We want to build a hexacopter for surveyors who map quarries, fields and building sites. They drive up, unpack, fly and move on, often alone, so it has to set up and pack away without tools and travel in a case measuring 550 x 550 x 450 mm inside. Ready to fly it should weigh under 5.5 kg. I need 18 minutes of hover with the camera on board. It must also lift another 1 kg of the customer's own kit, and a shorter flight is fine then. That kit clamps to two 10 mm round rails, 60 mm apart, under the body.

The camera is already chosen: an 18x zoom block, 66 x 41 x 41 mm and 135 g, with a 36 mm lens barrel standing 10 mm out in front and two M2.5 holes 40 mm apart underneath. It runs on 12 V. It must stay level while the aircraft tilts, look straight ahead and straight down, and turn at least 130 degrees to either side. People will land on rough ground, so plan for 3 g landings, and keep the camera clear of 70 mm grass wherever it points. Flying is in dry weather only. If one motor or its electronics dies, the aircraft has to come down under control.

We expect to sell 150 a year. Parts and labour should stay near 4,000 euros each. We're a small machine shop with two people on assembly, and there's no money for injection moulds.

# The design

**What the brief comes to**

I plan on 4.8 kg ready to fly, or 47 N, and 5.8 kg, or 57 N, with the payload. A 3 g landing with the payload is 5.8 x 9.81 x 3 = 171 N, about 85 N on each of two legs.

**Decisions**

1. **Six 380 mm rotors on a 425 mm radius.** Neighbouring tips clear each other by about 40 mm. The discs cover 0.68 m², so ideal hover power is 47^1.5 / √(2 x 1.225 x 0.68) = 250 W. At about 44 % overall efficiency that is 570 W. With 305 mm propellers it would be about 710 W, and the same battery would last under 15 minutes.

2. **A 21.6 V, 10 Ah pack of twelve 21700 cells.** It gives 216 Wh x 0.8 / 570 W = 18 minutes. A pouch pack of the same capacity weighs about 1.3 kg, not 0.9, and the extra mass brings the flight under 17 minutes. A second 0.9 kg pack would make 5.7 kg and break the mass limit. The pack sits 14 mm behind centre, against the camera's weight in front.

3. **Arms that fold down.** Folded sideways in their own plane, arms reaching 324 mm from pivots at 138 mm radius would measure about 700 mm across at 90 degrees, and folded further they would run into their neighbours. Arms that unplug leave six sets of contacts to remake at every site. Folded down, the aircraft measures about 450 x 460 x 405 mm with the mast laid back. The legs must come in first, because the side arms fold through their space.

4. **Thrust closes the arm hinge.**
   - Full thrust is about 20 N a rotor, so 20 x 0.29 = 5.8 N m at the pivot. It presses the socket's flange on the hinge base some 17 mm above the pivot, with about 340 N.
   - The latch holds only the arm's weight: 0.3 kg x 9.81 x 0.29 m / 13 mm = 65 N, or about 200 N at 3 g.
   - A sprung 4 mm pin does this. Either knob frees it, and it springs in again under a claw when the arm is folded.
   - The 16 x 14 mm carbon tube sees 20 N x 262 mm / 166 mm³ = 32 MPa at the socket's mouth.

5. **A closed hub of two flat plates.** They stand 26 mm apart on the hinge bases. I choose 2 mm phenolic laminate over carbon sheet: it is cheaper, and it insulates under the boards. It also bends more, which the check returns to.

6. **Splayed legs that rest on stops.** The legs splay 25 degrees, for a 392 mm track. A landing puts 85 N x 114 mm = 9.7 N m at each pivot, taken by a facet of the bracket. A thumb screw only keeps the leg from swinging, with one hole for flight and one for the case. The 20 x 18 mm tube sees about 31 MPa at its socket, or 46 MPa if the skid lands on one end.

7. **A three-axis gimbal between the legs.** Direct-drive motors need no gears and have no backlash. The gimbal's plate rests on four rubber dampers, so its weight compresses them.

8. **The satellite receiver and compass on a mast,** about 130 mm above the deck, away from the battery leads. A screw collar holds it up.

**What each axis needs and has**

| Axis | Needs | Has |
|---|---|---|
| Rotors | 0.16 N m in hover, 0.4 at full thrust | 0.4 rated, 0.65 peak |
| Pan, roll, tilt | 0.8 kg, 1.3 mm off the axis: 0.01 N m | 0.06 rated, 0.1 peak |
| Arm fold | 5.8 N m up | solid stop |
| Leg fold | 9.7 N m outward | solid stop |

The roll motor's bearings carry the most in the gimbal: 0.5 kg x 29.4 x 70 mm over a 10 mm spacing is about 103 N each at 3 g. The camera block slides 1.5 mm each way to trim the tilt balance.

**Power and leads**

- The pack feeds a distribution board through an XT90 plug, which is also the isolator. At full thrust the aircraft draws 83 A, about 80 A of it for the six motors; the plug carries 90 A continuously.
- Each arm has its own 30 A fuse, so a short in one leaves the others running.
- Arm leads run inside the tubes and bend over a roller on the pivot screw. They have 12 mm of slack in the hub, of which folding takes 10.
- The gimbal's loom is 4.4 mm across and runs through hollow shafts with a 6 mm bore.

**Making**

- *Routed phenolic laminate:* hub plates, walls, motor plates, tray, damper plate and floating plate. All are flat.
- *Milled 6061-T6:* hinge bases, motor mounts, hub bars, leg brackets and sockets, skid tees, rail clamps, gimbal arms, camera front and mast foot. The arm sockets are 7075-T6. Most inside corners suit a 6 mm cutter. One motor mount serves all six arms, with the front pair anodised red to show the nose.
- *Turned:* latch knobs, mast stem and collar, gimbal motor bases and bells in 6061-T6; latch pins and gimbal shafts in hardened 420 stainless; bearing spacers in 303. Acetal plungers are cut from ground rod.
- *Laser cut:* cap bars and camera back in 6061-T6, motor mount covers in 5052-H32. The gimbal arms' lids, also 5052-H32, are then bent.
- *Extruded 6063-T6:* the camera housing. One profile gives its screw bosses and ribs, and its die costs far less than a mould.
- *Printed in PA12 powder:* gimbal cover, puck base and dome. They need no mould.
- *Cut or coiled:* skid foam from tube, pads and the case's cradle from sheet, latch springs from 304 wire.
- *Boards:* FR4. The power and gimbal boards get a conformal coat except at the sockets.
- *Bought:* balanced lift motors, matched blades, carbon tubes, speed controllers, radios, battery, bearings, and gimbal stators and magnets. At 150 a year, winding motors or laying up blades here would cost more.

**Assembly**

1. Build each arm with its motor, speed controller, tube and socket. Fit spring, plunger, pin and knobs to each hinge base.
2. Screw hinge bases, leg brackets and rail pillars to the bottom plate. Add power board, flight controller and walls.
3. Hang the arms, fit their rollers and plug them in.
4. Build mast and straps into the top plate, then close the hub.
5. Fit rails and radio tray.
6. Build the gimbal from the camera outward. Thread the loom before the lids go on, then screw the damper plate to the rails' short pillars.
7. Fit the legs and loop their screws' cords round them, then fit the battery, and the propellers last.

For service, a blade comes off with the cap bar's two screws. An arm comes off at its pivot screw once its two plugs are out, which means lifting the top plate.

**Check against the brief**

- *18 minutes of hover:* to be tested. The sum gives 18 with no margin. If the flight falls short, the aircraft must lose mass or get a larger pack before release.
- *1 kg payload:* to be tested. Estimated thrust is 120 N on a full pack and 98 N on a low one, against 57 N. Flight time drops to about 14 minutes.
- *Under 5.5 kg:* to be tested by weighing; the estimate is 4.8 kg.
- *Case:* met, at about 450 x 460 x 405 mm, or 445 mm high with its cradle.
- *No tools:* met. The two leg screws come right out and could be lost, so a 150 mm cord, looped round the leg tube, keeps each on its leg. The aircraft must be held off the ground while its legs and arms fold. So that one person can fold it, the case holds a loose cradle of firm foam, in which the aircraft lies upside down on its pack, with a rest that keeps the mast laid back. The blades stand 30 mm above the pack, so the foam under it is 40 mm thick. On rough ground the cradle stands on the closed case.
- *Payload rails:* size and spacing met, with 10 mm tubes 60 mm apart; the fit of customers' clamps is to be tested. Each rail has 58 mm free behind the gimbal. The radio tray lies 3 mm below the rails, too close for a clamp to pass, so it narrows to 36 mm between them, except at its four screws. That leaves 7 mm beside each rail. Between the rails the receiver hangs 12 mm below them and its aerials 32 mm, so kit that spans both rails must hang lower than that there.
- *Camera block:* met. Its 41 mm body fits between ribs 41.5 mm apart and its 36 mm barrel in a 38 mm bore. Two M2.5 screws 40 mm apart hold it, and the gimbal board is fed with its 12 V.
- *Camera angles:* met. Pan is 150 degrees each way, tilt 125 and roll 85. Looking straight down with the nose up takes more than 90. The flight controller limits the aircraft's lean to 30 degrees, so tilt needs 90 + 30 = 120, and has 5 more for gusts.
- *70 mm grass:* met. The camera stays at least 85 mm up at any angle.
- *3 g landings:* to be tested. The tubes are lightly stressed, but the leg clamps' grip and the top plate's sag under the battery need a drop test.
- *Motor failure:* to be tested. With the opposite rotor throttled back, four give 80 N on a full pack but only about 65 N on a low one, against 57 N, and heading cannot be fully held. With payload, the flight controller therefore lands at a higher pack voltage, which shortens those 14 minutes; tethered tests must still set it. It also gives up heading before level.
- *Dry weather:* met. The gimbal motors' bearings are shielded, and no motor is sealed.
- *4,000 euros:* not costed. Laminate plates, bought motors and tubes, one shared motor mount and no moulds serve it. Parts and the two assemblers' hours, at 150 a year, must still be added up.

One more weak spot: the gimbal's cover has 4 mm to the rail clamps, which is all the sway I expect. That leaves nothing spare: the drop test must measure the sway, and if the two touch, the dampers must be stiffer.

The screws' cords and the cradle are loose, so the model below doesn't show them. Its release waits for the costing, the weighing and all the tests above, among them the tethered tests that set the landing voltage with payload.

design.py (build123d, millimetres) builds the pieces and their assembly, and ends with product, the parts list, where each made piece names the folder of its shop programs. Its other words: bodies: what moves as one, the first standing still; joins: how the copies of a body hold; joints: a tree, each at 0 in the pose drawn; after: joints that move first; holds_by: the pair that keeps a setting, or hand, or load; lifted: off the floor for this move; stops: copies that meet at the end of a range; springs: their two ends; cables: drawn only; order: each copy with the way it comes from, and how far; show: about six seconds of the product at work; comes_out: pulls right out; in_place: wound, tied or threaded where it sits; yearly: how many are made in a year; spec: the ratings, loads, sizes and flows of such a product; drives: what moves each axis; tools: tool points with their payload; balances: it walks, flies, swims or balances. Part 1 of 4:

FILE: design.py
"""Folding hexacopter for survey and mapping."""

import math

from build123d import *


# ---------------------------------------------------------------- threads and fits
PITCH = {2: 0.4, 2.5: 0.45, 3: 0.5, 4: 0.7, 8: 1.25}
CLEAR = {2: 2.4, 2.5: 2.9, 3: 3.4, 4: 4.2}
BOARD_HOLE = {2: 2.2, 2.5: 2.7, 3: 3.2}
PILOT_EXTRA = 1.5  # a tap drill runs this far past a blind thread
LEAD_IN = 0.5
EDGE = 0.3
PRESS = 0.03  # interference of a shaft in its bell
JOURNAL = 0.004  # k5: a ground shaft in its bearings
SEAT_PLAY = 0.02  # H7: a bearing in its seat, for retaining compound
BOND = 0.06  # room for adhesive, on the diameter
CORNER = 3.2  # inside corners, for a 6 mm cutter
SLIT = 1.5  # stays open with the pinch screws tight: 1.3 N m in the sockets, 0.6 in the motor mounts
SAW_D, SAW_NECK = 32, 8  # the slits end in the arc of their saw
KEY_SEAT, KEY_IN, KEY_FLAT = 3.1, 9.5, 6  # a key screw enters each clamped tube: its hole, how far from the end, and the flat under its head

# ---------------------------------------------------------------- hub
ARM_ANGLES = range(0, 360, 60)
RED_ARMS = (1, 2)  # the front pair
PLATE = 2
HUB_Z, HUB_GAP = 303, 26
FLOOR = HUB_Z + PLATE
CEILING = FLOOR + HUB_GAP
DECK = CEILING + PLATE
HUB_R, HUB_FLAT, HUB_CORNER = 122, 34, 4
WALL_R, WALL_L, WALL_T = 111, 92, 1.5
WALL_NOTCH = (8, 15)  # room for the latch knobs
GROOVE_W, GROOVE_DEPTH = 1.8, 1
WALL_H = HUB_GAP + 2 * GROOVE_DEPTH - 0.4
BASE_SCREW_R, BASE_SCREW_Y = (98, 114), 9.5
EARS_NOTCH_R, EARS_NOTCH_W = 118, 14.6  # the ears of each arm swing through the bottom plate
NOTCH_W, NOTCH_Y = 34, -92
VENT_D, VENTS = 24, [(x, y) for x in (-64, 64) for y in (-37, 37)]
GROMMET_HOLE, GROMMETS = 12, [(-24, 96), (6, -55)]
POWER_BOARD_R, POWER_BOARD_T, POWER_BOARD_LIFT = 46, 1.6, 5
POWER_BOARD_HOLES = [(x, y) for x in (-22.5, 22.5) for y in (-22.5, 22.5)]  # the usual 45 mm square
OUTLET_R, OUTLET_HALF, THROTTLE_AT = 38, 2.5, (40, -11)  # each arm's XT30PW socket and JST GH throttle socket on the power board
ARM_PLUG, ARM_PLUG_MOUTH, ARM_PLUG_KEY, ARM_PLUG_R = (10.2, 5.2, 13), (9.2, 4.2, 6.2), 1, 46.2  # XT30U plug
INLET_HOLE, OUTLET_HOLE = 4.4, 1.9  # for 10 AWG and for the XT30's pins
INLET, CONTROLLER_PLUG, GIMBAL_PLUG, VIDEO_PLUG = [(-2, 25), (5, 36)], (0, -28), (-40, 21), (-3, -45)
CONTROLLER, CONTROLLER_Y, CONTROLLER_PAD = (44, 30, 12), -80, 3  # away from the battery leads and their hole
LAMP, LAMP_R, LAMP_ANGLE = (30, 16, 8), 103, 217
RADIO, RADIO_AT = (24, 24, 18), (57, -65)
RADIO_WHIP = (4, 82)  # a quarter wave at 915 MHz

# ---------------------------------------------------------------- battery
BATTERY = (145, 66, 44)  # twelve 21700 cells, two long, three wide and two high, as 10 Ah fit no slimmer pack
BATTERY_Y, BATTERY_EDGE = -14, 4  # behind the centre, against the gimbal's weight
BATTERY_LAYERS, BATTERY_SEAM, BATTERY_PANEL = 2, 0.5, (54, 32, 1)  # the cells show through the sleeve, which leaves a panel open at each end
BALANCE_PLUG, BALANCE_PLUG_AT = (20, 7.5, 5.7), (82, 24, 370)  # JST XH, 7 pole
BATTERY_PAD = (110, 64, 2)  # higher than the screw heads that the pack slides over
BATTERY_TOP = DECK + BATTERY_PAD[2] + BATTERY[2]
BATTERY_LEAD_Z = BATTERY_TOP - BATTERY[2] / 2
STRAP_W, STRAP_T = 20, 1.5
STRAPS = [(-15, 34), (7, 55)]  # place along the battery, and half the distance between its slots
STRAP_SLOT = (25, 4)
XT90_AT, XT90_HEADING, XT90_BODY, XT90_POLES = (73, 40, 356), (0.74, -0.62, 0.24), (22, 11), 11  # XT90 pair, in line
XT90_SOCKET_L, XT90_PLUG_L, XT90_MATED, XT90_WALL = 20, 14, 10, 1.5
DECK_HOLE, DECK_HOLE_AT = 25, (18, 72)  # the XT90 socket passes it
MAIN_LEAD, DECK_LEAD_WAY = 5, (-0.5, -0.45, -0.75)
DECK_LEADS = [(-1.9 * side, 2.1 * side) for side in (1, -1)]

# ---------------------------------------------------------------- arm hinge, about its pivot
PIVOT_R, PIVOT_Z, PIVOT_D, PIVOT_PLAY = 138, 311, 4, 0.05
DIHEDRAL, ARM_FOLD = 5, 90
BASE_W, BASE_GAP, BASE_BACK, BASE_WEB = 25, 14, -48, -21.5
CHANNEL_W, CHANNEL_TOP = 12, 7  # for the leads and their plugs
BASE_LOW, BASE_HIGH = FLOOR - PIVOT_Z, CEILING - PIVOT_Z
BASE_NOSE, BASE_CROWN, BASE_THREAD = 5, 3, 7
BASE_WINDOW = (-32, 1.5, 9, 9)  # centre and size
LATCH_X, LATCH_Z, LATCH_D, LATCH_TRAVEL = -13, 12, 4, 6
LATCH_SLOT = LATCH_D + 0.1
LATCH_HALF, LATCH_STUD, LATCH_RELIEF = BASE_W / 2 + 0.3, 5.5, (2.3, 1.2)
KNOB_D, KNOB_L, KNOB_RECESS = 10, 8, (5, 2)
PLUNGER_D, PLUNGER_BACK, PLUNGER_NOSE, PLUNGER_BORE, PLUNGER_GRIP = 7, 26.5, 4, 7.15, 0.05  # guided over 18, so that one knob works it
PLUNGER_POCKET, PLUNGER_FLOOR = 4.8, 11  # the spring lies in the plunger
SPRING_D, SPRING_WIRE, SPRING_COILS, SPRING_FITTED, SPRING_FREE = 4.5, 0.5, 14, 22, 28  # 3.7 to 7.3 N
SPRING_SEAT = LATCH_X - PLUNGER_FLOOR - SPRING_FITTED
LEDGE_X, LEDGE_Z = LATCH_X - 2, LATCH_Z - LATCH_D / 2
CLAW_X, CLAW_Z, CLAW_R = LATCH_X - 1.5, LATCH_Z + LATCH_SLOT / 2, 2.2  # with the arm folded, the pin springs in under the cam's end
EARS_W, EARS_GAP, EARS_FILLET = BASE_GAP - 0.3, 8.2, 3.5  # the ears spread a little as the barrel is pinched
ROLLER = (8, 4.3, 8)  # the leads bend round it, on the pivot screw
ARM_AXIS = 8  # above the pivot
SOCKET_FLANGE, SOCKET_FLANGE_W, SOCKET_D, SOCKET_END, SOCKET_WAY, SOCKET_FLOOR = 9, 22, 20, 28, 8, 8
SOCKET_LUG_W, SOCKET_LUG_LOW, SOCKET_SCREW = 10, -8.6, (22.5, -4.8)
SOCKET_SAW = (22, -14.2)
BUSH_BORE, BUSH_FLANGE, BUSH_MOUTH = 6.4, (15.8, 1), 0.4  # lines the way at each end of the tube, which traps its flange
ARM_TUBE, ARM_TUBE_START = (16, 14, 247), SOCKET_FLOOR + BUSH_FLANGE[1]
ARM_KEY_PAD = 11  # above the tube's axis, at both ends
TUBE_PLAY = 0.02  # the clamps' bores are H7; the tubes are bought ground to +0, -0.1

# ---------------------------------------------------------------- motor mount, about the motor's axis
MOTOR_X = 290  # from the pivot
MOUNT_BACK, MOUNT_FRONT, MOUNT_W, MOUNT_H, MOUNT_WALL = -32, 34, 38, 15, 2.5
MOUNT_CORNERS, MOUNT_BOSS, MOUNT_INNER_R = (6, 3), CORNER, 2.5
MOUNT_SCREWS = [(x, y) for x in (-26.5, 29.5) for y in (-14.5, 14.5)]
MOUNT_FLUTE = (5, 0.8)
COLLAR_D, COLLAR_END = 19, -58
COLLAR_FLOOR = ARM_TUBE_START + ARM_TUBE[2] + BUSH_FLANGE[1] - MOTOR_X
COLLAR_LUG, COLLAR_LUG_H, COLLAR_LUG_END, COLLAR_SCREW = 16, 10, -44, (-52, 12)
COLLAR_SAW, COLLAR_KEY = (-50, 21.5), COLLAR_FLOOR - BUSH_FLANGE[1] - KEY_IN
MOTOR_PLATE_HOLE, LEAD_SLOT = 12, (25.7, 7, 13)  # the slot: place, width, length
COVER_T, COVER_VENT, COVER_VENTS = 1.5, (3, 18), (21, 26)
ESC, ESC_X = (40, 22, 7), -2

# ---------------------------------------------------------------- lift motor, from its foot
BEARING_BORE, BEARING_D, BEARING_W, BEARING_LAND, BEARING_INNER = 5, 11, 5, 9.5, 6.9  # 685
STATOR_BORE = 14
MOTOR_D, MOTOR_H = 47, 31
FOOT_D, FOOT_RIM, FOOT_H, FOOT_CIRCLE = 38, 46, 5.5, 25  # four M3 on the usual 25 mm circle
FOOT_VENT, FOOT_WAY = (15.5, 4.5, 40), 9  # radius, width, angle; and the way out for the phase leads
STATOR_Z, STATOR_D, STATOR_H, STATOR_SLOTS, STATOR_SEAT, COIL_END = 9.5, 41, 11, 24, 17, 2.5
MOTOR_BEARINGS = (2, 16.5)
TUBE_TOP = MOTOR_BEARINGS[1] + BEARING_W
RING_Z, RING_TOP, RING_BORE = 6.5, 23, 45
MAGNET_Z, MAGNET_H, AIR_GAP, MOTOR_POLES = 9, 12, 0.3, 28
BELL_UNDER, BELL_SPIGOT, BELL_RECESS, BELL_HUB = 24, 21, 42, 18
BELL_RIM_TOP, BELL_DOME, BELL_SPOKE_T = 26.5, ((21.5, 25.5), (16, 28.4), (9, 30)), 2.5
BELL_SPOKES, BELL_SPOKE_W, BELL_WINDOW, BELL_WINDOW_R = 6, 2.5, (9.5, 20.8), 1.5
SHAFT_COLLAR, SHAFT_THREAD = 6.8, 6.5
SHAFT_END = MOTOR_BEARINGS[0] - 0.1  # end float, so that the screw seats on the shaft and not through the balls
HUB_SCREWS = 12  # two M3, the usual propeller seat
WASHER_T = 0.5

# ---------------------------------------------------------------- propeller
PROP_ANGLES = (5, 35, 110, 30, 42, 55)  # from each arm
BLADE_PIVOT, BAR_W, BAR_T, CAP_W, CAP_WAIST, CAP_T = 25, 12, 3, 11, 8, 2
POST_D, BLADE_HOLE, ROOT_T, ROOT_L = 5, 5.1, 3.5, 14
BLADE_WASHER, BLADE_SHIM, WAVE_T, WAVE_GAP = (5.3, 10, 1), 0.2, 0.5, 0.7  # a wave washer presses each root with about 80 N
ROOT_Z = WAVE_GAP + BLADE_SHIM + BLADE_WASHER[2] + ROOT_T / 2
POST_H = ROOT_Z + ROOT_T / 2 + BLADE_WASHER[2]  # the cap bar seats on the posts
KEY_HOLE = 3  # for the key to the hub screws
BLADE_TAIL = 0.3
AEROFOIL = [(1, 0), (0.8, 0.43), (0.55, 0.82), (0.3, 1), (0.12, 0.83), (0.03, 0.47)]  # NACA four-digit: along the chord, share of the thickness
BLADE_FOLD = (-115, 139)
BLADE_ROWS = [  # from the pivot, leading edge, trailing edge, pitch angle, thickness
    (5, 4.5, -4.5, 0, 2.6), (8, 5, -5, 0.5, 2.8), (11, 6, -6.5, 3, 3), (14, 7.5, -9, 7, 3.1), (17, 9, -12.5, 11, 3.2),
    (20, 10, -16.5, 14.5, 3.2), (23, 11, -20, 17, 3.2), (26, 11.5, -23, 18.5, 3.2), (30, 12, -25.5, 19, 3.1),
    (35, 12, -26, 19, 3), (42, 11.7, -25.1, 18.4, 2.9), (50, 11.3, -23.8, 17.4, 2.8), (60, 10.7, -22.2, 16.2, 2.7),
    (70, 10.1, -20.6, 15.1, 2.55), (80, 9.5, -19, 14.1, 2.4), (90, 8.9, -17.4, 13.2, 2.25), (100, 8.3, -15.8, 12.3, 2.1),
    (110, 7.7, -14.2, 11.5, 2), (120, 7.1, -12.6, 10.8, 1.85), (130, 6.5, -11, 10.1, 1.7), (140, 5.9, -9.4, 9.4, 1.6),
    (148, 5.4, -8.1, 8.9, 1.5), (155, 5, -7, 8.5, 1.4), (161, 4.7, -6.1, 8.2, 1.35), (165, 4.5, -5.5, 8, 1.3),
]
CAMBER, CAMBER_FULL = 0.045, 30  # share of the chord, reached this far from the pivot: 20 N at 6000 rpm

# ---------------------------------------------------------------- legs, about their pivots
LEG_X, LEG_Z, LEG_SPLAY = 82, 260, 25
FOAM_D, FOAM_BORE, SKID_TUBE = 30, 15.5, (16, 14, 240)
LEG_L = (LEG_Z - FOAM_D / 2) / math.cos(math.radians(LEG_SPLAY))
LEG_TUBE, LEG_TUBE_START = (20, 18, 245), 14
LEG_HOLE = (5, 146, 35)  # diameter, from the tube's top, and angle from the outside
BRACKET_T, BRACKET_TOP, BRACKET_NOSE, BRACKET_BACK, BRACKET_HEEL = 12, HUB_Z - LEG_Z, 10, -14, 10
BRACKET_FLANGE = (-18, EARS_NOTCH_R - LEG_X, 27, 3)  # from, to, width, thickness
BRACKET_WINDOW = [(6, 35), (26, 35), (9, 4)]
LEG_LOCK = 15  # above the pivot
FORK_W, FORK_EAR, FORK_GAP, FORK_END = 25, 14, BRACKET_T + 0.2, -38
FORK_LUG, FORK_LUG_W, FORK_LUG_START, FORK_SCREW, FORK_SAW = 19.5, 10, -24, (-15.7, -32), (-24, -30)
TEE_W, TEE_RING, TEE_SOCKET, TEE_H, TEE_PLAY = 24, 23, 23.6, 32, 0.15
TEE_FLATS, TEE_SHOULDER, TEE_BOLT_IN = 25, 11, 15  # the cross bolt is this far from the leg tube's end
TEE_FLOOR = LEG_L - LEG_TUBE_START - LEG_TUBE[2]
FOAM_L = (SKID_TUBE[2] - TEE_W) / 2

# ---------------------------------------------------------------- payload rails and dampers
RAIL_X, RAIL_Z, RAIL_BACK, RAIL_TUBE = 30, 265, -62, (10, 8, 160)  # the usual 60 mm apart
CLAMP_H, CLAMP_T, CLAMP_SCREW, CLAMP_END, CLAMP_SLIT = 16, 8, 10, 14, 1.5
CLAMP_BACK = 6.5  # flat toward the gimbal, which sways 4 each way on its dampers
HANGER_YS, CARRIER_YS = (-50, 16), (27, 92)
POST_X = RAIL_X + CLAMP_SCREW
HANGER_L, CARRIER_L = HUB_Z - RAIL_Z - CLAMP_H // 2, 12
HANGERS = [(x, y) for x in (-POST_X, POST_X) for y in HANGER_YS]
CARRIERS = [(x, y) for x in (-POST_X, POST_X) for y in CARRIER_YS]
TRAY_TOP = RAIL_Z - CLAMP_H / 2
TRAY_W, TRAY_WAIST, TRAY_BACK, TRAY_FRONT = 92, 36, -58, 22  # the waist leaves room for customers' clamps on the rails
VIDEO, VIDEO_Y = (32, 56, 8), -30
RECEIVER, RECEIVER_Y = (22, 36, 7), -8
PAN_Y = 92
DAMPER_H, DAMPER_D, DAMPER_NECK, DAMPER_HEAD = 10, 14, 7, (10, 2)
DAMPER_Y, DAMPER_BACK_X, DAMPER_FRONT_X = 42, 43, 32  # from the pan axis; the rear pair stands clear of the rails
DAMPERS = [(side * x, y) for side in (-1, 1) for x, y in ((DAMPER_BACK_X, -DAMPER_Y), (DAMPER_FRONT_X, DAMPER_Y))]
DAMPER_PLATE_TOP = TRAY_TOP - CARRIER_L
DAMPER_PLATE_HOLE, FLOAT_HOLE, DAMPER_EAR = 46, 20, 8
FLOAT_Z = DAMPER_PLATE_TOP + DAMPER_H
BOX, BOX_WALL, BOX_POST = (39, 70, 20), 1.2, 5.4
BOX_SCREWS = [(x, y) for x in (-14.5, 14.5) for y in (-29.5, 29.5)]
BOX_PORT = (21, 8)
INLINE_PLUG, INLINE_PLUG_AT = (6.5, 4, 22), (-51, 112, 234)  # JST RCY pair
GIMBAL_BOARD, GIMBAL_BOARD_LIFT, GIMBAL_BOARD_WAY = (36, 66, 1.6), 3, 7.5
MOTOR_PLUGS, ENCODERS_PLUG, CAMERA_PLUG = [(-14.7, y) for y in (10, -9, -20.2)], (11.3, 8.5), (9.5, -22)

# ---------------------------------------------------------------- gimbal motor, from the back of its base
GM_D, GM_L, GM_BASE_H, GM_RECESS, GM_RECESS_DEPTH = 36, 24, 8, 25, 5.5
GM_BASE_CIRCLE, GM_BELL_CIRCLE = 30, 20
GM_BEARING_BORE, GM_BEARING_D, GM_BEARING_W, GM_BEARING_LAND, GM_BEARING_INNER = 8, 12, 3.5, 10.4, 9.4  # MR128
GM_BEARINGS = (GM_RECESS_DEPTH, 15.5)
GM_TUBE_TOP = GM_BEARINGS[1] + GM_BEARING_W
GM_SPACER = (GM_BEARING_INNER, GM_BEARING_BORE + 0.05, GM_BEARINGS[1] - GM_BEARINGS[0] - GM_BEARING_W)  # the nut clamps both inner rings on it
GM_SPRING = (11.8, 10.4, 0.2, 1)  # a wave spring under the upper outer ring sets the preload: outside, bore, strip, fitted height
GM_SHOULDERS = (GM_BEARINGS[0] + GM_BEARING_W, GM_BEARINGS[1] - GM_SPRING[3])
GM_STATOR_Z, GM_STATOR_D, GM_STATOR_H, GM_SLOTS, GM_COIL_END = 10.5, 29, 6, 12, 1.8
GM_STATOR_BORE, GM_SEAT = 15, 16.5
GM_BELL_Z, GM_BELL_BORE, GM_BELL_UNDER = 8.5, 34, GM_TUBE_TOP + WASHER_T
GM_MAGNET_Z, GM_MAGNET_H, GM_POLES = 10, 7, 14
GM_SHAFT_BORE, GM_SHAFT_MOUTH, GM_SHAFT_HEAD, GM_SHAFT_TIP = 6, 1.2, (13, 1.5), 7
GM_THREAD, GM_PITCH, GM_NUT, GM_SHIM_D = (2.2, 5.5), 0.75, (10, 2), 10
GM_LEAD_HOLE = (10, 3)
STOP_W, STOP_TAB_Z, STOP_REBATE, STOP_CORNER = 7, 7, (16.8, 6.7), 1.1  # a tab and a lug that save the loom at 157 degrees each way
ENCODER_D, ENCODER_HOLE, ENCODER_T, ENCODER_SCREWS, ENCODER_MAGNET = 24, 12.2, 1, 19, (10.5, 1.6)
ENCODER_NOTCH, SENSOR_R = 6.6, 9  # the notch clears the lead hole

# ---------------------------------------------------------------- gimbal, about the crossing of pan and roll axes; x is along the lens
PAN_POSE = 73
PAN_RANGE, ROLL_RANGE, TILT_RANGE = 150, 85, 125  # tilt looks straight down with the nose 30 up, and has 5 for gusts
GIMBAL_Z, TILT_X = 154, 19  # each axis passes through the centre of mass of what it carries
CAMERA_Y = -10.5  # off the roll axis, to balance the tilt motor
DISC_T, BAR_H, DISC_BLEND = 6, 18, 3.5
WAY_W, WAY_DEPTH, WAY_HOLE, WAY_CUTTER = 6, 4.8, 22, 32  # the loom's channel in the outer face of each arm
LID_T, LID_END, LID_SCREW, LID_SCREW_Y, LID_THREAD = 1, 19, 10, 5.3, 3.5  # its lid, screwed this far from the last knee
LID_PILOT = 1  # the tap drill runs this far past the lid's threads, and leaves a floor in the arm
PAN_FACE = FLOAT_Z - GM_L - GIMBAL_Z  # the camera's corners pass under the pan arm and its screws at any roll and tilt
ROLL_FACE = -47
ROLL_BACK = ROLL_FACE - GM_L
CAMERA_W, CAMERA_BACK, CAMERA_FRONT, CAMERA_WALL, CAMERA_CORNER = 56, -28, 58, 1.8, 3
TILT_BACK = CAMERA_Y + CAMERA_W / 2 + GM_L
PAN_ARM_KNEE, PAN_ARM_BEND, ROLL_ARM_BEND = 28, 5, 8
PAN_ARM_INSIDE = [(-21, PAN_FACE - DISC_T), (-54, 34), (-54, 21.5), (ROLL_BACK, 21.5)]
PAN_ARM_FLUTE = ((-58.5, 38), (-31, 67.5), 5, 1.5)  # ends, width, depth
ROLL_ARM_KNEE = 27
CAMERA_SCREWS = [(y, z) for y in (-24, 24) for z in (-24, 24)]
CAMERA_BOSS, CAMERA_THREAD, CAMERA_ACCESS, CAMERA_WAY = 3, 7, 5.2, 8
BACK_T, RIB_PLAY = 2, 0.5  # the ribs above the block balance those it stands on
EARTH_SCREW = (25, -24)  # bonds the housing to the camera block's screen
END_T, LENS_RING, LENS_RING_H, LENS_BORE, WINDOW = 3, 46, 7, 38, (40, 2, 3)  # the window: diameter, thickness, set back
WINDOW_PLAY = 0.4
BLOCK, BLOCK_X, BLOCK_RIBS = (66, 41, 41), 18, ((-14, 2), (0, 6), (14, 2))
BLOCK_SCREWS, BLOCK_TRIM = (BLOCK_X - 21, BLOCK_X + 19), 1.5  # the block slides this far each way, to trim the tilt balance
IMU = (3, 18, 14)

# ---------------------------------------------------------------- mast, about its hinge pin
MAST_Y, MAST_Z, MAST_FOLD, MAST_PIN = -102, 342.5, 90, (2, 8)
MAST_FLANGE = (52, -7, 22, 4)  # width, from, to, thickness
MAST_PIN_PRESS = 0.02
MAST_SCREWS, MAST_LEAD = [(-21.5, 0), (21.5, 0), (0, 16)], (11, 2, 6)
MAST_LEAD_GAP = 3.4  # the GNSS lead is laid in from the side, with its plug on
MAST_POST, MAST_SEAT, MAST_FORK, MAST_FORK_TOP, MAST_SLOT = 11, -2.5, 9, 3.5, 4.1
STEM_TONGUE, STEM_THREAD, STEM_NECK, STEM_BORE = (6, 4), (5.6, 15.5), (6.4, 22), 12
MAST_SLOT_FLOOR = -STEM_TONGUE[0] / 2 - 0.05
NUT_M, NUT_D, NUT_H, NUT_THREAD, NUT_TURNS = 8, 12, 16.5, 8, 15
ROD_D, ROD_L = 4, 110
ROD_Z = STEM_NECK[1] - STEM_BORE
PUCK_D, PUCK_Z, PUCK_DISH, PUCK_DOME, PUCK_WALL, PUCK_BOSS = 64, ROD_Z + ROD_L + 1.5, 3, 10, 1.5, (9, 14)
PUCK_SCREWS, PUCK_POST = 46, 5.5
PUCK_LEAD_ANGLE, PUCK_LEAD_Z, PUCK_LEAD_HOLE, PUCK_LOOP = 140, 3.3, 3.4, 9
GNSS, GNSS_PATCH = (36, 2), (25, 4)

# ---------------------------------------------------------------- fittings for the leads
GROMMET = (GROMMET_HOLE, PLATE, 8, 16, 2)  # hole, panel, bore, flange diameter and thickness
MAST_GROMMET = (MAST_LEAD[2], MAST_FLANGE[3], 3.2, 9, 1.5)
DECK_GROMMET, DECK_SKIN = (DECK_HOLE, PLATE, 19, 29, 2), 1  # blind, pierced for the two leads
PHASE_GROMMET_WALL = 1
TIE_MOUNT, TIE_BAND = (12, 12, 3), (2.5, 1.1)
DECK_TIE_AT, DECK_TIE_DROP, DECK_TIE_BORE = (2, 52), 8, 10.4
SLACK_TOP, SLACK_END = (-62, 14.5), (-42, 0)  # from the pivot: the arm's leads arch in the hub, 12 mm spare, of which folding takes 10

UP, DOWN = (0, 0, 1), (0, 0, -1)
ON_FLOOR = (Align.CENTER, Align.CENTER, Align.MIN)


# ================================================================ shared features
def polar(radius, angle):
    return radius * math.cos(math.radians(angle)), radius * math.sin(math.radians(angle))


def rotated(point, angle):
    c, s = polar(1, angle)
    return point[0] * c - point[1] * s, point[0] * s + point[1] * c


def circle_of(diameter, count=4, start=45):
    return [polar(diameter / 2, start + 360 * k / count) for k in range(count)]


def level(points, z):
    return [(x, y, z) for x, y in points]


def half_section(points):
    """A closed outline of (radius, height), to revolve about z."""
    with BuildSketch(Plane.XZ) as section:
        Polygon(*points, align=None)
    return section.sketch


def nearest(items, *points):
    return [items.sort_by_distance((*point, 0)[:3])[0] for point in points]


def drill(places, way, diameter, depth, lead_in=0):
    """Holes in the part being built, from each place along way."""
    with Locations(*[Plane(origin=place, z_dir=way) for place in places]):
        Cylinder(diameter / 2, depth, align=ON_FLOOR, mode=Mode.SUBTRACT)
        if lead_in:
            Cone(diameter / 2 + lead_in, diameter / 2, lead_in, align=ON_FLOOR, mode=Mode.SUBTRACT)


def tap(places, way, size, depth, pilot=PILOT_EXTRA):
    """Blind threads, each with the tap drill's hole below it."""
    drill(places, way, size, depth)
    drill(places, way, size - PITCH[size], depth + pilot)


def key_pad(radius, height, turn=0):
    """A flat for a screw's head on a round barrel, with flanks that run into it; it looks along y, unless turned."""
    corner = (KEY_FLAT / 2, height)
    foot = polar(radius, math.degrees(math.atan2(height, corner[0]) - math.acos(radius / math.hypot(*corner))))
    return [rotated(point, turn) for point in ((0, 0), foot, corner, (-corner[0], height), (-foot[0], foot[1]))]


def saw_cut(plane, centre, way_out):
    """A clamp's slit: the saw runs in from way_out and stops at centre."""
    with BuildSketch(plane) as cut:
        SlotCenterPoint(Vector(centre) + Vector(way_out) * SAW_D / 2, centre, SAW_D)
    extrude(cut.sketch, amount=SLIT / 2, both=True, mode=Mode.SUBTRACT)


# ================================================================ hub
BASE_SCREWS = [rotated((r, y), a) for a in ARM_ANGLES for r in BASE_SCREW_R for y in (-BASE_SCREW_Y, BASE_SCREW_Y)]
MAST_HOLES = [(x, MAST_Y + y) for x, y in MAST_SCREWS]
BOTTOM_HOLES = BASE_SCREWS + POWER_BOARD_HOLES + HANGERS
TOP_HOLES = BASE_SCREWS + MAST_HOLES


def hub_outline():
    with BuildSketch() as outline:
        Polygon(*[rotated((HUB_R, y), a) for a in ARM_ANGLES for y in (-HUB_FLAT / 2, HUB_FLAT / 2)], align=None)
        fillet(outline.vertices(), HUB_CORNER)
    return outline.sketch


def wall_grooves(z):
    with BuildSketch(Plane.XY.offset(z)) as grooves:
        with PolarLocations(WALL_R, len(ARM_ANGLES), 30):
            SlotCenterToCenter(WALL_L, GROOVE_W, rotation=90)
    return grooves.sketch


def make_bottom_plate():
    with BuildPart() as plate:
        extrude(hub_outline(), amount=PLATE)
        extrude(wall_grooves(PLATE), amount=-GROOVE_DEPTH, mode=Mode.SUBTRACT)
        with BuildSketch():
            with PolarLocations(EARS_NOTCH_R, len(ARM_ANGLES)):
                RectangleRounded(EARS_NOTCH_W, EARS_NOTCH_W, 1.6, align=(Align.MIN, Align.CENTER))
        extrude(amount=PLATE, mode=Mode.SUBTRACT)
        drill(level(BOTTOM_HOLES, 0), UP, CLEAR[3], PLATE)
        drill(level(VENTS, 0), UP, VENT_D, PLATE)
        drill(level(GROMMETS, 0), UP, GROMMET_HOLE, PLATE)
    return plate.part


def make_top_plate():
    with BuildPart() as plate:
        extrude(hub_outline(), amount=PLATE)
        with BuildSketch():
            with Locations((0, NOTCH_Y)):
                RectangleRounded(NOTCH_W, NOTCH_W, HUB_CORNER, align=(Align.CENTER, Align.MAX))
            with Locations(*[(x, BATTERY_Y + side * half) for x, half in STRAPS for side in (-1, 1)]):
                SlotOverall(*STRAP_SLOT)
            with Locations(DECK_HOLE_AT):
                Circle(DECK_HOLE / 2)
        extrude(amount=PLATE, mode=Mode.SUBTRACT)
        extrude(wall_grooves(0), amount=GROOVE_DEPTH, mode=Mode.SUBTRACT)
        drill(level(TOP_HOLES, 0), UP, CLEAR[3], PLATE)
    return plate.part


def make_side_wall():
    with BuildPart() as wall:
        with BuildSketch():
            Rectangle(WALL_L, WALL_H, align=(Align.CENTER, Align.MIN))
            with Locations((-WALL_L / 2, WALL_H), (WALL_L / 2, WALL_H)):
                RectangleRounded(2 * WALL_NOTCH[0], 2 * WALL_NOTCH[1], 2, mode=Mode.SUBTRACT)
        extrude(amount=WALL_T)
    return wall.part


def make_pad(length, width, thickness):
    with BuildPart() as pad:
        with BuildSketch():
            RectangleRounded(length, width, 3)
        extrude(amount=thickness)
    return pad.part


def make_battery_pad():
    return make_pad(*BATTERY_PAD)


def make_controller_pad():
    return make_pad(*CONTROLLER[:2], CONTROLLER_PAD)


def make_power_board():
    with BuildPart() as board:
        Cylinder(POWER_BOARD_R, POWER_BOARD_T, align=ON_FLOOR)
        drill(level(POWER_BOARD_HOLES, 0), UP, BOARD_HOLE[3], POWER_BOARD_T)
        drill(level(INLET, 0), UP, INLET_HOLE, POWER_BOARD_T)
        drill(level([rotated((OUTLET_R, y), a) for a in ARM_ANGLES for y in (-OUTLET_HALF, OUTLET_HALF)], 0), UP, OUTLET_HOLE, POWER_BOARD_T)
    return board.part


# ================================================================ arm hinge
BASE_HOLES = [(r - PIVOT_R, y) for r in BASE_SCREW_R for y in (-BASE_SCREW_Y, BASE_SCREW_Y)]


def make_hinge_base():
    """A fork between the hub plates. Its front stops the raised arm, and the facet below it the folded one."""
    slope = math.tan(math.radians(DIHEDRAL))
    corner = rotated((BASE_NOSE, -BASE_NOSE), DIHEDRAL)
    crown = (corner[0] - (BASE_HIGH - corner[1]) * slope, BASE_HIGH)
    heel = (corner[0] - (corner[1] - BASE_LOW) / slope, BASE_LOW)
    with BuildPart() as base:
        with BuildSketch(Plane.XZ) as side:
            Polygon((BASE_BACK, BASE_LOW), heel, corner, crown, (BASE_BACK, BASE_HIGH), align=None)
            fillet(nearest(side.vertices(), corner), BASE_NOSE)
            fillet(nearest(side.vertices(), crown), BASE_CROWN)
            with Locations((LATCH_X - LATCH_TRAVEL / 2, LATCH_Z)):
                SlotCenterToCenter(LATCH_TRAVEL, LATCH_SLOT, mode=Mode.SUBTRACT)
            with Locations(BASE_WINDOW[:2]):
                RectangleRounded(*BASE_WINDOW[2:], 3.5, mode=Mode.SUBTRACT)
        extrude(amount=BASE_W / 2, both=True)
        with Locations((BASE_WEB, 0, BASE_LOW)):  # the fork's gap, and the channel for the leads
            Box(-BASE_BACK, BASE_GAP, HUB_GAP, align=(Align.MIN, Align.CENTER, Align.MIN), mode=Mode.SUBTRACT)
            Box(-BASE_BACK, CHANNEL_W, CHANNEL_TOP - BASE_LOW, align=(Align.MAX, Align.CENTER, Align.MIN), mode=Mode.SUBTRACT)
        drill([(0, BASE_W / 2, 0)], (0, -1, 0), PIVOT_D, BASE_W, EDGE)
        drill([(BASE_WEB, 0, LATCH_Z)], (-1, 0, 0), PLUNGER_BORE, BASE_WEB - SPRING_SEAT)
        tap(level(BASE_HOLES, BASE_HIGH), DOWN, 3, BASE_THREAD)
        tap(level(BASE_HOLES, BASE_LOW), UP, 3, BASE_THREAD + 1)
    return base.part


def make_arm_socket():
    """Two ears with a ledge, a cam and a claw for the latch pin, a flange that stops both ends of the swing, and a keyed pinch barrel."""
    ledge = rotated((LEDGE_X, LEDGE_Z), -DIHEDRAL)
    claw, throat = (rotated((x, CLAW_Z), ARM_FOLD - DIHEDRAL) for x in (CLAW_X, LATCH_X + CLAW_R))
    cam = (math.hypot(*ledge) + math.hypot(*claw)) / 2
    root = (BASE_NOSE, ledge[1] - (BASE_NOSE - ledge[0]) * math.tan(math.radians(DIHEDRAL)))
    top = ARM_AXIS + ARM_KEY_PAD
    with BuildPart() as socket:
        with BuildSketch(Plane.XZ) as ears:
            with BuildLine():
                ThreePointArc(ledge, (-cam, 0), claw)
                Polyline(claw, throat, (BASE_NOSE, SOCKET_LUG_LOW), (SOCKET_FLANGE, SOCKET_LUG_LOW), (SOCKET_FLANGE, top), (BASE_NOSE, top), root, ledge)
            make_face()
            fillet(nearest(ears.vertices(), root), EARS_FILLET)
            fillet(nearest(ears.vertices(), throat), CLAW_R)
        extrude(amount=EARS_W / 2, both=True)
        with Locations((BASE_NOSE, 0, 0)):
            Box(2 * cam, EARS_GAP, 3 * cam, align=(Align.MAX, Align.CENTER, Align.CENTER), mode=Mode.SUBTRACT)
        with BuildSketch(Plane.YZ.offset(BASE_NOSE)):
            with Locations((0, SOCKET_LUG_LOW)):
                RectangleRounded(SOCKET_FLANGE_W, top - SOCKET_LUG_LOW, 2, align=(Align.CENTER, Align.MIN))
        extrude(amount=SOCKET_FLANGE - BASE_NOSE)
        with BuildSketch(Plane.YZ.offset(SOCKET_FLANGE)) as barrel:
            with Locations((0, ARM_AXIS)):
                Circle(SOCKET_D / 2)
                Polygon(*key_pad(SOCKET_D / 2, ARM_KEY_PAD), align=None)
                Rectangle(SOCKET_LUG_W, ARM_AXIS - SOCKET_LUG_LOW, align=(Align.CENTER, Align.MAX))
            fillet(nearest(barrel.vertices(), (-SOCKET_LUG_W / 2, 0), (SOCKET_LUG_W / 2, 0)), CORNER)
        extrude(amount=SOCKET_END - SOCKET_FLANGE)
        drill([(SOCKET_END, 0, ARM_AXIS)], (-1, 0, 0), ARM_TUBE[0] + TUBE_PLAY, SOCKET_END - SOCKET_FLOOR, LEAD_IN)
        drill([(BASE_NOSE, 0, ARM_AXIS)], (1, 0, 0), SOCKET_WAY, SOCKET_FLANGE)
        drill([(0, EARS_W / 2, 0)], (0, -1, 0), PIVOT_D + PIVOT_PLAY, EARS_W)
        saw_cut(Plane.XZ, SOCKET_SAW, (1, 0))
        drill([(SOCKET_SCREW[0], 0, SOCKET_SCREW[1])], (0, 1, 0), CLEAR[3], SOCKET_LUG_W / 2)
        drill([(SOCKET_SCREW[0], 0, SOCKET_SCREW[1])], (0, -1, 0), 3, SOCKET_LUG_W / 2)
        drill([(ARM_TUBE_START + KEY_IN, 0, top)], DOWN, 3, ARM_KEY_PAD)
    return socket.part


def make_latch_pin():
    end, neck = LATCH_HALF + LATCH_STUD, LATCH_HALF + LATCH_RELIEF[1]
    half = [(LATCH_D / 2, LATCH_HALF - EDGE), (LATCH_D / 2 - 0.1, LATCH_HALF), (LATCH_RELIEF[0] / 2, LATCH_HALF), (LATCH_RELIEF[0] / 2, neck),
            (1.5, neck), (1.5, end - EDGE), (1.5 - EDGE, end), (0, end)]
    with BuildPart() as pin:
        revolve(half_section([(r, -z) for r, z in reversed(half)] + half), Axis.Z)
    return pin.part


def make_latch_knob():
    with BuildPart() as knob:
        Cylinder(KNOB_D / 2, KNOB_L, align=ON_FLOOR)
        chamfer(knob.edges().filter_by(GeomType.CIRCLE).sort_by(Axis.Z)[-1], 1)
        drill([(0, 0, 0)], UP, 3, KNOB_L)
        drill([(0, 0, KNOB_L)], DOWN, *KNOB_RECESS)
    return knob.part


def make_latch_plunger():
    with BuildPart() as plunger:
        with Locations((0, 0, -PLUNGER_BACK)):
            Cylinder(PLUNGER_D / 2, PLUNGER_BACK + PLUNGER_NOSE, align=ON_FLOOR)
        chamfer(plunger.edges().filter_by(GeomType.CIRCLE).sort_by(Axis.Z)[-1], LEAD_IN)
        drill([(0, PLUNGER_D / 2, 0)], (0, -1, 0), LATCH_D - PLUNGER_GRIP, PLUNGER_D)
        drill([(0, 0, -PLUNGER_BACK)], UP, PLUNGER_POCKET, PLUNGER_BACK - PLUNGER_FLOOR)
    return plunger.part


# ================================================================ motor mount
def mount_outline(back=MOUNT_BACK, inset=0):
    with BuildSketch() as outline:
        with Locations((back + inset, 0)):
            Rectangle(MOUNT_FRONT - back - 2 * inset, MOUNT_W - 2 * inset, align=(Align.MIN, Align.CENTER))
        for ends, radius in zip(outline.vertices().group_by(Axis.X), MOUNT_CORNERS):
            fillet(nearest(outline.vertices(), *map(tuple, ends)), max(radius - inset, MOUNT_INNER_R))
    return outline.sketch


def make_motor_mount():
    """A frame round the speed controller, with a keyed pinch collar for the arm."""
    with BuildPart() as mount:
        extrude(mount_outline(), amount=MOUNT_H / 2, both=True)
        with BuildSketch() as room:
            add(mount_outline(inset=MOUNT_WALL))
            with Locations(*[(x + math.copysign(MOUNT_BOSS, x), y + math.copysign(MOUNT_BOSS, y)) for x, y in MOUNT_SCREWS]):
                RectangleRounded(4 * MOUNT_BOSS, 4 * MOUNT_BOSS, MOUNT_BOSS, mode=Mode.SUBTRACT)
            offset(amount=-MOUNT_INNER_R - 0.7, kind=Kind.INTERSECTION)
            offset(amount=MOUNT_INNER_R + 0.7)
        extrude(amount=MOUNT_H / 2, both=True, mode=Mode.SUBTRACT)
        with Locations((0, -MOUNT_W / 2), (0, MOUNT_W / 2)):
            Box(2 * MOUNT_FRONT, 2 * MOUNT_FLUTE[1], MOUNT_FLUTE[0], mode=Mode.SUBTRACT)
        with BuildSketch(Plane.YZ.offset(COLLAR_END)) as collar:
            Circle(COLLAR_D / 2)
            Polygon(*key_pad(COLLAR_D / 2, ARM_KEY_PAD), align=None)
            Rectangle(COLLAR_LUG, COLLAR_LUG_H, align=(Align.MIN, Align.CENTER))
            fillet(nearest(collar.vertices(), (COLLAR_D / 2, -COLLAR_LUG_H / 2), (COLLAR_D / 2, COLLAR_LUG_H / 2)), CORNER)
        extrude(amount=MOUNT_BACK - COLLAR_END)
        with BuildSketch():  # the lug ends short of the frame
            with Locations((COLLAR_LUG_END, COLLAR_D / 2)):
                RectangleRounded(MOUNT_BACK - COLLAR_LUG_END, COLLAR_D, 3.5, align=(Align.MIN, Align.MIN))
        extrude(amount=COLLAR_D / 2, both=True, mode=Mode.SUBTRACT)
        drill([(COLLAR_END, 0, 0)], (1, 0, 0), ARM_TUBE[0] + TUBE_PLAY, COLLAR_FLOOR - COLLAR_END, LEAD_IN)
        drill([(COLLAR_FLOOR, 0, 0)], (1, 0, 0), SOCKET_WAY, 2 * MOUNT_WALL)
        saw_cut(Plane.XY, COLLAR_SAW, (-1, 0))
        drill([(*COLLAR_SCREW, 0)], UP, CLEAR[3], COLLAR_D / 2)
        drill([(*COLLAR_SCREW, 0)], DOWN, 3, COLLAR_D / 2)
        drill([(COLLAR_KEY, 0, ARM_KEY_PAD)], DOWN, 3, ARM_KEY_PAD)
        drill(level(MOUNT_SCREWS, MOUNT_H / 2), DOWN, 2.5, MOUNT_H)
    return mount.part


def make_motor_plate():
    with BuildPart() as plate:
        with BuildSketch():
            add(mount_outline(MOUNT_BACK + 0.3))
            Circle(MOTOR_PLATE_HOLE / 2, mode=Mode.SUBTRACT)
            with Locations((LEAD_SLOT[0], 0)):
                SlotOverall(LEAD_SLOT[2], LEAD_SLOT[1], rotation=90, mode=Mode.SUBTRACT)
        extrude(amount=PLATE)
        drill(level(MOUNT_SCREWS, 0), UP, CLEAR[2.5], PLATE)
        drill(level(circle_of(FOOT_CIRCLE), 0), UP, CLEAR[3], PLATE)
    return plate.part


def make_mount_cover():
    with BuildPart() as cover:
        with BuildSketch():
            add(mount_outline(MOUNT_BACK + 0.3))
            with Locations(*[(x, 0) for x in COVER_VENTS]):
                SlotOverall(COVER_VENT[1], COVER_VENT[0], rotation=90, mode=Mode.SUBTRACT)
        extrude(amount=COVER_T)
        drill(level(MOUNT_SCREWS, 0), UP, CLEAR[2.5], COVER_T)
    return cover.part


# ================================================================ lift motor
def bearing_bore(outside, land, bottom, shoulders, top):
    """Outline of a bore with a seat at each end, from its top down."""
    seat, (lower, upper) = (outside + SEAT_PLAY) / 2, shoulders
    return [(seat + EDGE, top), (seat, top - EDGE), (seat, upper), (land / 2, upper), (land / 2, lower), (seat, lower), (seat, bottom + EDGE), (seat + EDGE, bottom)]


def stator_tube(bore, foot, seat_d, seat_z, top):
    """Outline of the tube that carries a stator, from its foot up."""
    r = (bore - BOND) / 2
    return [(seat_d / 2, foot), (seat_d / 2, seat_z), (r, seat_z), (r, top - EDGE), (r - EDGE, top)]


def make_motor_base():
    with BuildPart() as base:
        revolve(half_section([(FOOT_D / 2, 0), (FOOT_RIM / 2, FOOT_H - 1), (FOOT_RIM / 2, FOOT_H),
                              *stator_tube(STATOR_BORE, FOOT_H, STATOR_SEAT, STATOR_Z, TUBE_TOP),
                              *bearing_bore(BEARING_D, BEARING_LAND, 0, (MOTOR_BEARINGS[0] + BEARING_W, MOTOR_BEARINGS[1]), TUBE_TOP)]), Axis.Z)
        with BuildSketch():
            with PolarLocations(0, 4):
                SlotArc(CenterArc((0, 0), FOOT_VENT[0], -FOOT_VENT[2] / 2, FOOT_VENT[2], mode=Mode.PRIVATE), FOOT_VENT[1])
            with Locations((FOOT_VENT[0], 0)):
                Rectangle(FOOT_RIM / 2, FOOT_WAY, align=(Align.MIN, Align.CENTER))
        extrude(amount=FOOT_H, mode=Mode.SUBTRACT)
        drill(level(circle_of(FOOT_CIRCLE), 0), UP, 3, FOOT_H)
    return base.part

def make_motor_bell():
    spigot = (RING_BORE - BOND) / 2
    with BuildPart() as bell:
        with BuildSketch(Plane.XZ):  # a rim band, and domed spokes that rise to the propeller's seat
            with BuildLine():
                under = [(min(r, BELL_RECESS / 2), z - BELL_SPOKE_T) for r, z in BELL_DOME]
                Polyline(under[0], (BELL_RECESS / 2, BELL_SPIGOT), (spigot, BELL_SPIGOT), (spigot, RING_TOP), (MOTOR_D / 2, RING_TOP),
                         (MOTOR_D / 2, BELL_RIM_TOP - LEAD_IN), (MOTOR_D / 2 - LEAD_IN, BELL_RIM_TOP), (BELL_DOME[0][0], BELL_RIM_TOP), BELL_DOME[0])
                ThreePointArc(*BELL_DOME)
                Polyline(BELL_DOME[-1], (BELL_HUB / 2, MOTOR_H), (0, MOTOR_H), (0, BELL_UNDER), (BELL_HUB / 2, BELL_UNDER), under[-1])
                ThreePointArc(*under)
            make_face()
        revolve(axis=Axis.Z)
        with BuildSketch() as windows:
            Circle(BELL_WINDOW[1])
            Circle(BELL_WINDOW[0], mode=Mode.SUBTRACT)
            with PolarLocations(MOTOR_D / 4, BELL_SPOKES):
                Rectangle(MOTOR_D / 2, BELL_SPOKE_W, mode=Mode.SUBTRACT)
            fillet(windows.vertices(), BELL_WINDOW_R)
        extrude(amount=MOTOR_H, mode=Mode.SUBTRACT)
        drill([(0, 0, BELL_UNDER)], UP, BEARING_BORE, MOTOR_H)
        drill(level(circle_of(HUB_SCREWS, 2, 0), BELL_UNDER), UP, 3, MOTOR_H)
    return bell.part


def make_rotor_ring():
    with BuildPart() as ring:
        with Locations((0, 0, RING_Z)):
            Cylinder(MOTOR_D / 2, RING_TOP - RING_Z, align=ON_FLOOR)
        drill([(0, 0, RING_Z)], UP, RING_BORE, RING_TOP, EDGE)
    return ring.part


def make_motor_shaft():
    r, tight, top = (BEARING_BORE + JOURNAL) / 2, (BEARING_BORE + PRESS) / 2, MOTOR_H + BAR_T
    with BuildPart() as shaft:
        revolve(half_section([(0, SHAFT_END), (r - EDGE, SHAFT_END), (r, SHAFT_END + EDGE), (r, TUBE_TOP),
                              (SHAFT_COLLAR / 2, TUBE_TOP), (SHAFT_COLLAR / 2, BELL_UNDER), (tight, BELL_UNDER), (tight, top - LEAD_IN),
                              (tight - EDGE, top), (0, top)]), Axis.Z)
        tap([(0, 0, SHAFT_END)], UP, 3, SHAFT_THREAD)
    return shaft.part


def make_stator_core(diameter, bore, height, slots):
    shoe = math.pi * diameter / slots
    with BuildPart() as core:
        with BuildSketch():
            Circle(diameter / 2)
            Circle(diameter / 2 - 1.2, mode=Mode.SUBTRACT)
            with PolarLocations(diameter / 2, slots, 180 / slots):
                Rectangle(4, shoe / 4, mode=Mode.SUBTRACT)
            Circle(diameter * 0.3)
            with PolarLocations(diameter * 0.38, slots):
                Rectangle(diameter * 0.2, shoe / 4)
            Circle(bore / 2, mode=Mode.SUBTRACT)
        extrude(amount=height)
    return core.part


def make_stator_winding(diameter, height, slots, end):
    """One coil round each tooth, linked by the wire that runs from coil to coil."""
    shoe, inner, outer = math.pi * diameter / slots, diameter * 0.3 + 0.1, diameter / 2 - 1.5
    with BuildPart() as coil:
        for radius in (inner, outer):
            with BuildSketch(Plane.YZ.offset(radius)):
                with Locations((0, height / 2)):
                    Rectangle(1.75 * math.pi * radius / slots, height + 2 * end)
        loft(ruled=True)
        Box(diameter, shoe / 4, height, align=ON_FLOOR, mode=Mode.SUBTRACT)
    with BuildPart() as winding:
        with PolarLocations(0, slots):
            add(coil.part)
        with BuildSketch(Plane.XY.offset(-0.4)):
            Circle(inner + 1.5)
            Circle(inner + 0.5, mode=Mode.SUBTRACT)
        extrude(amount=0.8 - end)
    return winding.part


def make_magnet_ring(outside, stator, height, poles):
    with BuildPart() as ring:
        with BuildSketch():
            Circle(stator / 2 + AIR_GAP + 1.2)
            with PolarLocations(stator / 2 + 1, poles):
                Rectangle(3, 0.8, mode=Mode.SUBTRACT)
            Circle(stator / 2 + AIR_GAP, mode=Mode.SUBTRACT)
        extrude(amount=height)
        with BuildSketch():
            Circle((outside - BOND) / 2)
            Circle(stator / 2 + AIR_GAP + 1.2, mode=Mode.SUBTRACT)
        extrude(amount=height)
    return ring.part


# ================================================================ propeller
BLADE_POSTS = [(-BLADE_PIVOT, 0), (BLADE_PIVOT, 0)]


def make_hub_bar():
    with BuildPart() as bar:
        with BuildSketch():
            SlotCenterToCenter(2 * BLADE_PIVOT, BAR_W)
        extrude(amount=BAR_T)
        with Locations(*level(BLADE_POSTS, BAR_T)):
            Cylinder(POST_D / 2, POST_H, align=ON_FLOOR)
        chamfer(bar.edges().group_by(Axis.Z)[-1], EDGE)
        drill(level(BLADE_POSTS, 0), UP, 3, BAR_T + POST_H)
        drill(level(circle_of(HUB_SCREWS, 2, 0), 0), UP, CLEAR[3], BAR_T)
        drill([(0, 0, 0)], UP, BEARING_BORE + 0.1, BAR_T)
    return bar.part


def make_cap_bar():
    with BuildPart() as bar:
        with BuildSketch() as outline:
            Rectangle(2 * BLADE_PIVOT, CAP_WAIST)
            with Locations(*BLADE_POSTS):
                Circle(CAP_W / 2)
            fillet(outline.vertices().filter_by(lambda v: abs(v.X) < BLADE_PIVOT), CAP_W)
        extrude(amount=CAP_T)
        drill(level(BLADE_POSTS, 0), UP, CLEAR[3], CAP_T)
        drill(level(circle_of(HUB_SCREWS, 2, 0), 0), UP, KEY_HOLE, CAP_T)
    return bar.part


def camber(x, chord):
    """The rise of the aerofoil's mean line, which grows from nothing at the root."""
    return CAMBER * chord * math.sin(math.pi / 2 * min(x / CAMBER_FULL, 1))**4


def blade_section(x, lead, trail, angle, thickness, hand):
    """A cambered aerofoil with a round nose, on a chord that rises toward the leading edge."""
    slope, arch = math.tan(math.radians(angle)), 4 * camber(x, lead - trail)
    halves = [(s, (share * (thickness - BLADE_TAIL * s) + BLADE_TAIL * s) / 2) for s, share in AEROFOIL]
    shape = [*halves, (0, 0), *[(s, -half) for s, half in reversed(halves)]]
    points = [Vector(x, hand * (y := lead + (trail - lead) * s), y * slope + arch * s * (1 - s) + half) for s, half in shape]
    with BuildLine() as outline:
        add(Edge.make_spline(points, parameters=[1 - math.copysign(math.sqrt(s), half) for s, half in shape]))
        Line(points[0], points[-1])
    return Face(outline.wire())


def make_blade(hand):
    """hand is 1 for a blade that turns anticlockwise, seen from above."""
    with BuildPart() as blade:
        loft([blade_section(*row, hand) for row in BLADE_ROWS])
        with BuildSketch():
            with Locations((ROOT_L / 2, 0)):  # the root runs out on the blade as an oval boss
                SlotCenterToCenter(ROOT_L, BAR_W)
        extrude(amount=ROOT_T / 2, both=True)
        drill([(0, 0, -ROOT_T)], UP, BLADE_HOLE, 2 * ROOT_T)
    return blade.part


def make_blade_cw():
    return make_blade(-1)


def make_blade_ccw():
    return make_blade(1)


# ================================================================ legs
BRACKET_HOLES = [(r - LEG_X, y) for r in BASE_SCREW_R for y in (-BASE_SCREW_Y, BASE_SCREW_Y)]
BRACKET_LOCKS = [rotated((0, LEG_LOCK), angle) for angle in (0, LEG_SPLAY)]


def make_leg_bracket():
    """A braced post. The two facets under its pivot stop the leg splayed and plumb, and the lock screw has a hole for each."""
    back, front, width, thickness = BRACKET_FLANGE
    nose = (BRACKET_NOSE * math.tan(math.radians(LEG_SPLAY / 2)), -BRACKET_NOSE)
    heel = rotated((BRACKET_HEEL, -BRACKET_NOSE), LEG_SPLAY)
    with BuildPart() as bracket:
        with BuildSketch(Plane.XZ) as side:
            Polygon((BRACKET_BACK, BRACKET_TOP), (BRACKET_BACK, -BRACKET_NOSE), nose, heel, (front, BRACKET_TOP - thickness),
                    (front, BRACKET_TOP), align=None)
            fillet(nearest(side.vertices(), nose), BRACKET_NOSE)
            fillet(nearest(side.vertices(), heel, (BRACKET_BACK, -BRACKET_NOSE)), 4)
            with Locations((back, BRACKET_TOP)):
                Rectangle(front - back, thickness, align=(Align.MIN, Align.MAX))
            fillet(nearest(side.vertices(), (BRACKET_BACK, BRACKET_TOP - thickness)), CORNER)
        extrude(amount=BRACKET_T / 2, both=True)
        with BuildSketch(Plane.XZ) as window:
            Polygon(*BRACKET_WINDOW, align=None)
            fillet(window.vertices(), CORNER)
        extrude(amount=BRACKET_T / 2, both=True, mode=Mode.SUBTRACT)
        with Locations((back, 0, BRACKET_TOP)):
            Box(front - back, width, thickness, align=(Align.MIN, Align.CENTER, Align.MAX))
        drill([(0, BRACKET_T / 2, 0)], (0, -1, 0), PIVOT_D + PIVOT_PLAY, BRACKET_T)
        drill([(x, BRACKET_T / 2, z) for x, z in BRACKET_LOCKS], (0, -1, 0), CLEAR[4], BRACKET_T)
        drill(level(BRACKET_HOLES, BRACKET_TOP), DOWN, CLEAR[3], thickness)
    return bracket.part


def make_leg_socket():
    with BuildPart() as socket:
        with BuildSketch(Plane.XY.offset(FORK_END)) as barrel:
            Circle(FORK_W / 2 - 0.2)
            Rectangle(FORK_EAR, FORK_W)
            Rectangle(FORK_LUG, FORK_LUG_W, align=(Align.MAX, Align.CENTER))
            fillet(barrel.vertices().filter_by(lambda v: abs(math.hypot(v.X, v.Y) - FORK_W / 2 + 0.2) < 0.01), CORNER)
        extrude(amount=-FORK_END - BRACKET_NOSE)
        with BuildSketch(Plane.XZ):  # the lug runs out into the barrel
            Polygon((-FORK_W / 2, -BRACKET_NOSE), (-FORK_LUG, -BRACKET_NOSE), (-FORK_LUG, FORK_LUG_START), align=None)
        extrude(amount=FORK_LUG_W, both=True, mode=Mode.SUBTRACT)
        with BuildSketch(Plane.XZ):
            with Locations((0, LEG_LOCK)):
                Circle(FORK_EAR / 2)
                Rectangle(FORK_EAR, LEG_LOCK + BRACKET_NOSE, align=(Align.CENTER, Align.MAX))
        extrude(amount=FORK_W / 2, both=True)
        with Locations((0, 0, -BRACKET_NOSE)):
            Box(FORK_W, FORK_GAP, 2 * FORK_W, align=ON_FLOOR, mode=Mode.SUBTRACT)
        drill([(0, 0, FORK_END)], UP, LEG_TUBE[0] + TUBE_PLAY, -FORK_END - LEG_TUBE_START, LEAD_IN)
        drill([(0, FORK_W / 2, 0)], (0, -1, 0), PIVOT_D, FORK_W, EDGE)
        drill([(0, 0, LEG_LOCK)], (0, 1, 0), CLEAR[4], FORK_W)
        drill([(0, 0, LEG_LOCK)], (0, -1, 0), 4, FORK_W)
        saw_cut(Plane.XZ, FORK_SAW, (0, -1))
        drill([(FORK_SCREW[0], 0, FORK_SCREW[1])], (0, 1, 0), CLEAR[3], FORK_W / 2)
        drill([(FORK_SCREW[0], 0, FORK_SCREW[1])], (0, -1, 0), 3, FORK_W / 2)
        drill([(0, FORK_W / 2, -LEG_TUBE_START - KEY_IN)], (0, -1, 0), 3, FORK_W / 2)
    return socket.part


def make_skid_tee():
    """Both tubes are bonded in, and a cross bolt clocks and holds the leg."""
    with BuildPart() as tee:
        with BuildSketch(Plane.XZ):
            Circle(TEE_RING / 2)
            corner = (TEE_FLATS / 2, TEE_SHOULDER)
            foot = polar(TEE_RING / 2, math.degrees(math.atan2(corner[1], corner[0]) - math.acos(TEE_RING / 2 / math.hypot(*corner))))
            Polygon(foot, corner, (-corner[0], corner[1]), (-foot[0], foot[1]), align=None)
            with Locations((0, TEE_SHOULDER)):
                Rectangle(TEE_FLATS, TEE_RING, align=(Align.CENTER, Align.MIN), mode=Mode.SUBTRACT)
        extrude(amount=TEE_W / 2, both=True)
        with BuildSketch(Plane.XY.offset(TEE_SHOULDER)):
            Circle(TEE_SOCKET / 2)
            for turn in (-90, 90):
                Polygon(*key_pad(TEE_SOCKET / 2, TEE_FLATS / 2, turn), align=None)
        extrude(amount=TEE_H - TEE_SHOULDER)
        drill([(0, 0, TEE_H)], DOWN, LEG_TUBE[0] + TEE_PLAY, TEE_H - TEE_FLOOR, LEAD_IN)
        for side in (-1, 1):
            drill([(0, side * TEE_W / 2, 0)], (0, -side, 0), SKID_TUBE[0] + TEE_PLAY, TEE_W / 2, LEAD_IN)
        drill([(TEE_FLATS / 2, 0, TEE_FLOOR + TEE_BOLT_IN)], (-1, 0, 0), KEY_SEAT, TEE_FLATS)
    return tee.part


def make_tube(outside, bore, length):
    with BuildPart() as tube:
        Cylinder(outside / 2, length, align=ON_FLOOR)
        if bore:
            drill([(0, 0, 0)], UP, bore, length)
    return tube.part


def make_arm_tube():
    with BuildPart() as tube:
        add(make_tube(*ARM_TUBE))
        drill([(0, 0, z) for z in (KEY_IN, ARM_TUBE[2] - KEY_IN)], (-1, 0, 0), KEY_SEAT, ARM_TUBE[0])
    return tube.part


def make_leg_tube():
    across, down, angle = LEG_HOLE
    with BuildPart() as tube:
        add(make_tube(*LEG_TUBE))
        drill([(0, 0, KEY_IN)], (0, -1, 0), KEY_SEAT, LEG_TUBE[0])
        drill([(0, 0, down)], (*polar(1, -angle), 0), across, LEG_TUBE[0])
        drill([(LEG_TUBE[0], 0, LEG_TUBE[2] - TEE_BOLT_IN)], (-1, 0, 0), KEY_SEAT, 2 * LEG_TUBE[0])
    return tube.part


def make_skid_foam():
    return make_tube(FOAM_D, FOAM_BORE, FOAM_L)


# ================================================================ rails, tray and dampers
CARRIER_HOLES = [(x, y - PAN_Y) for x, y in CARRIERS]
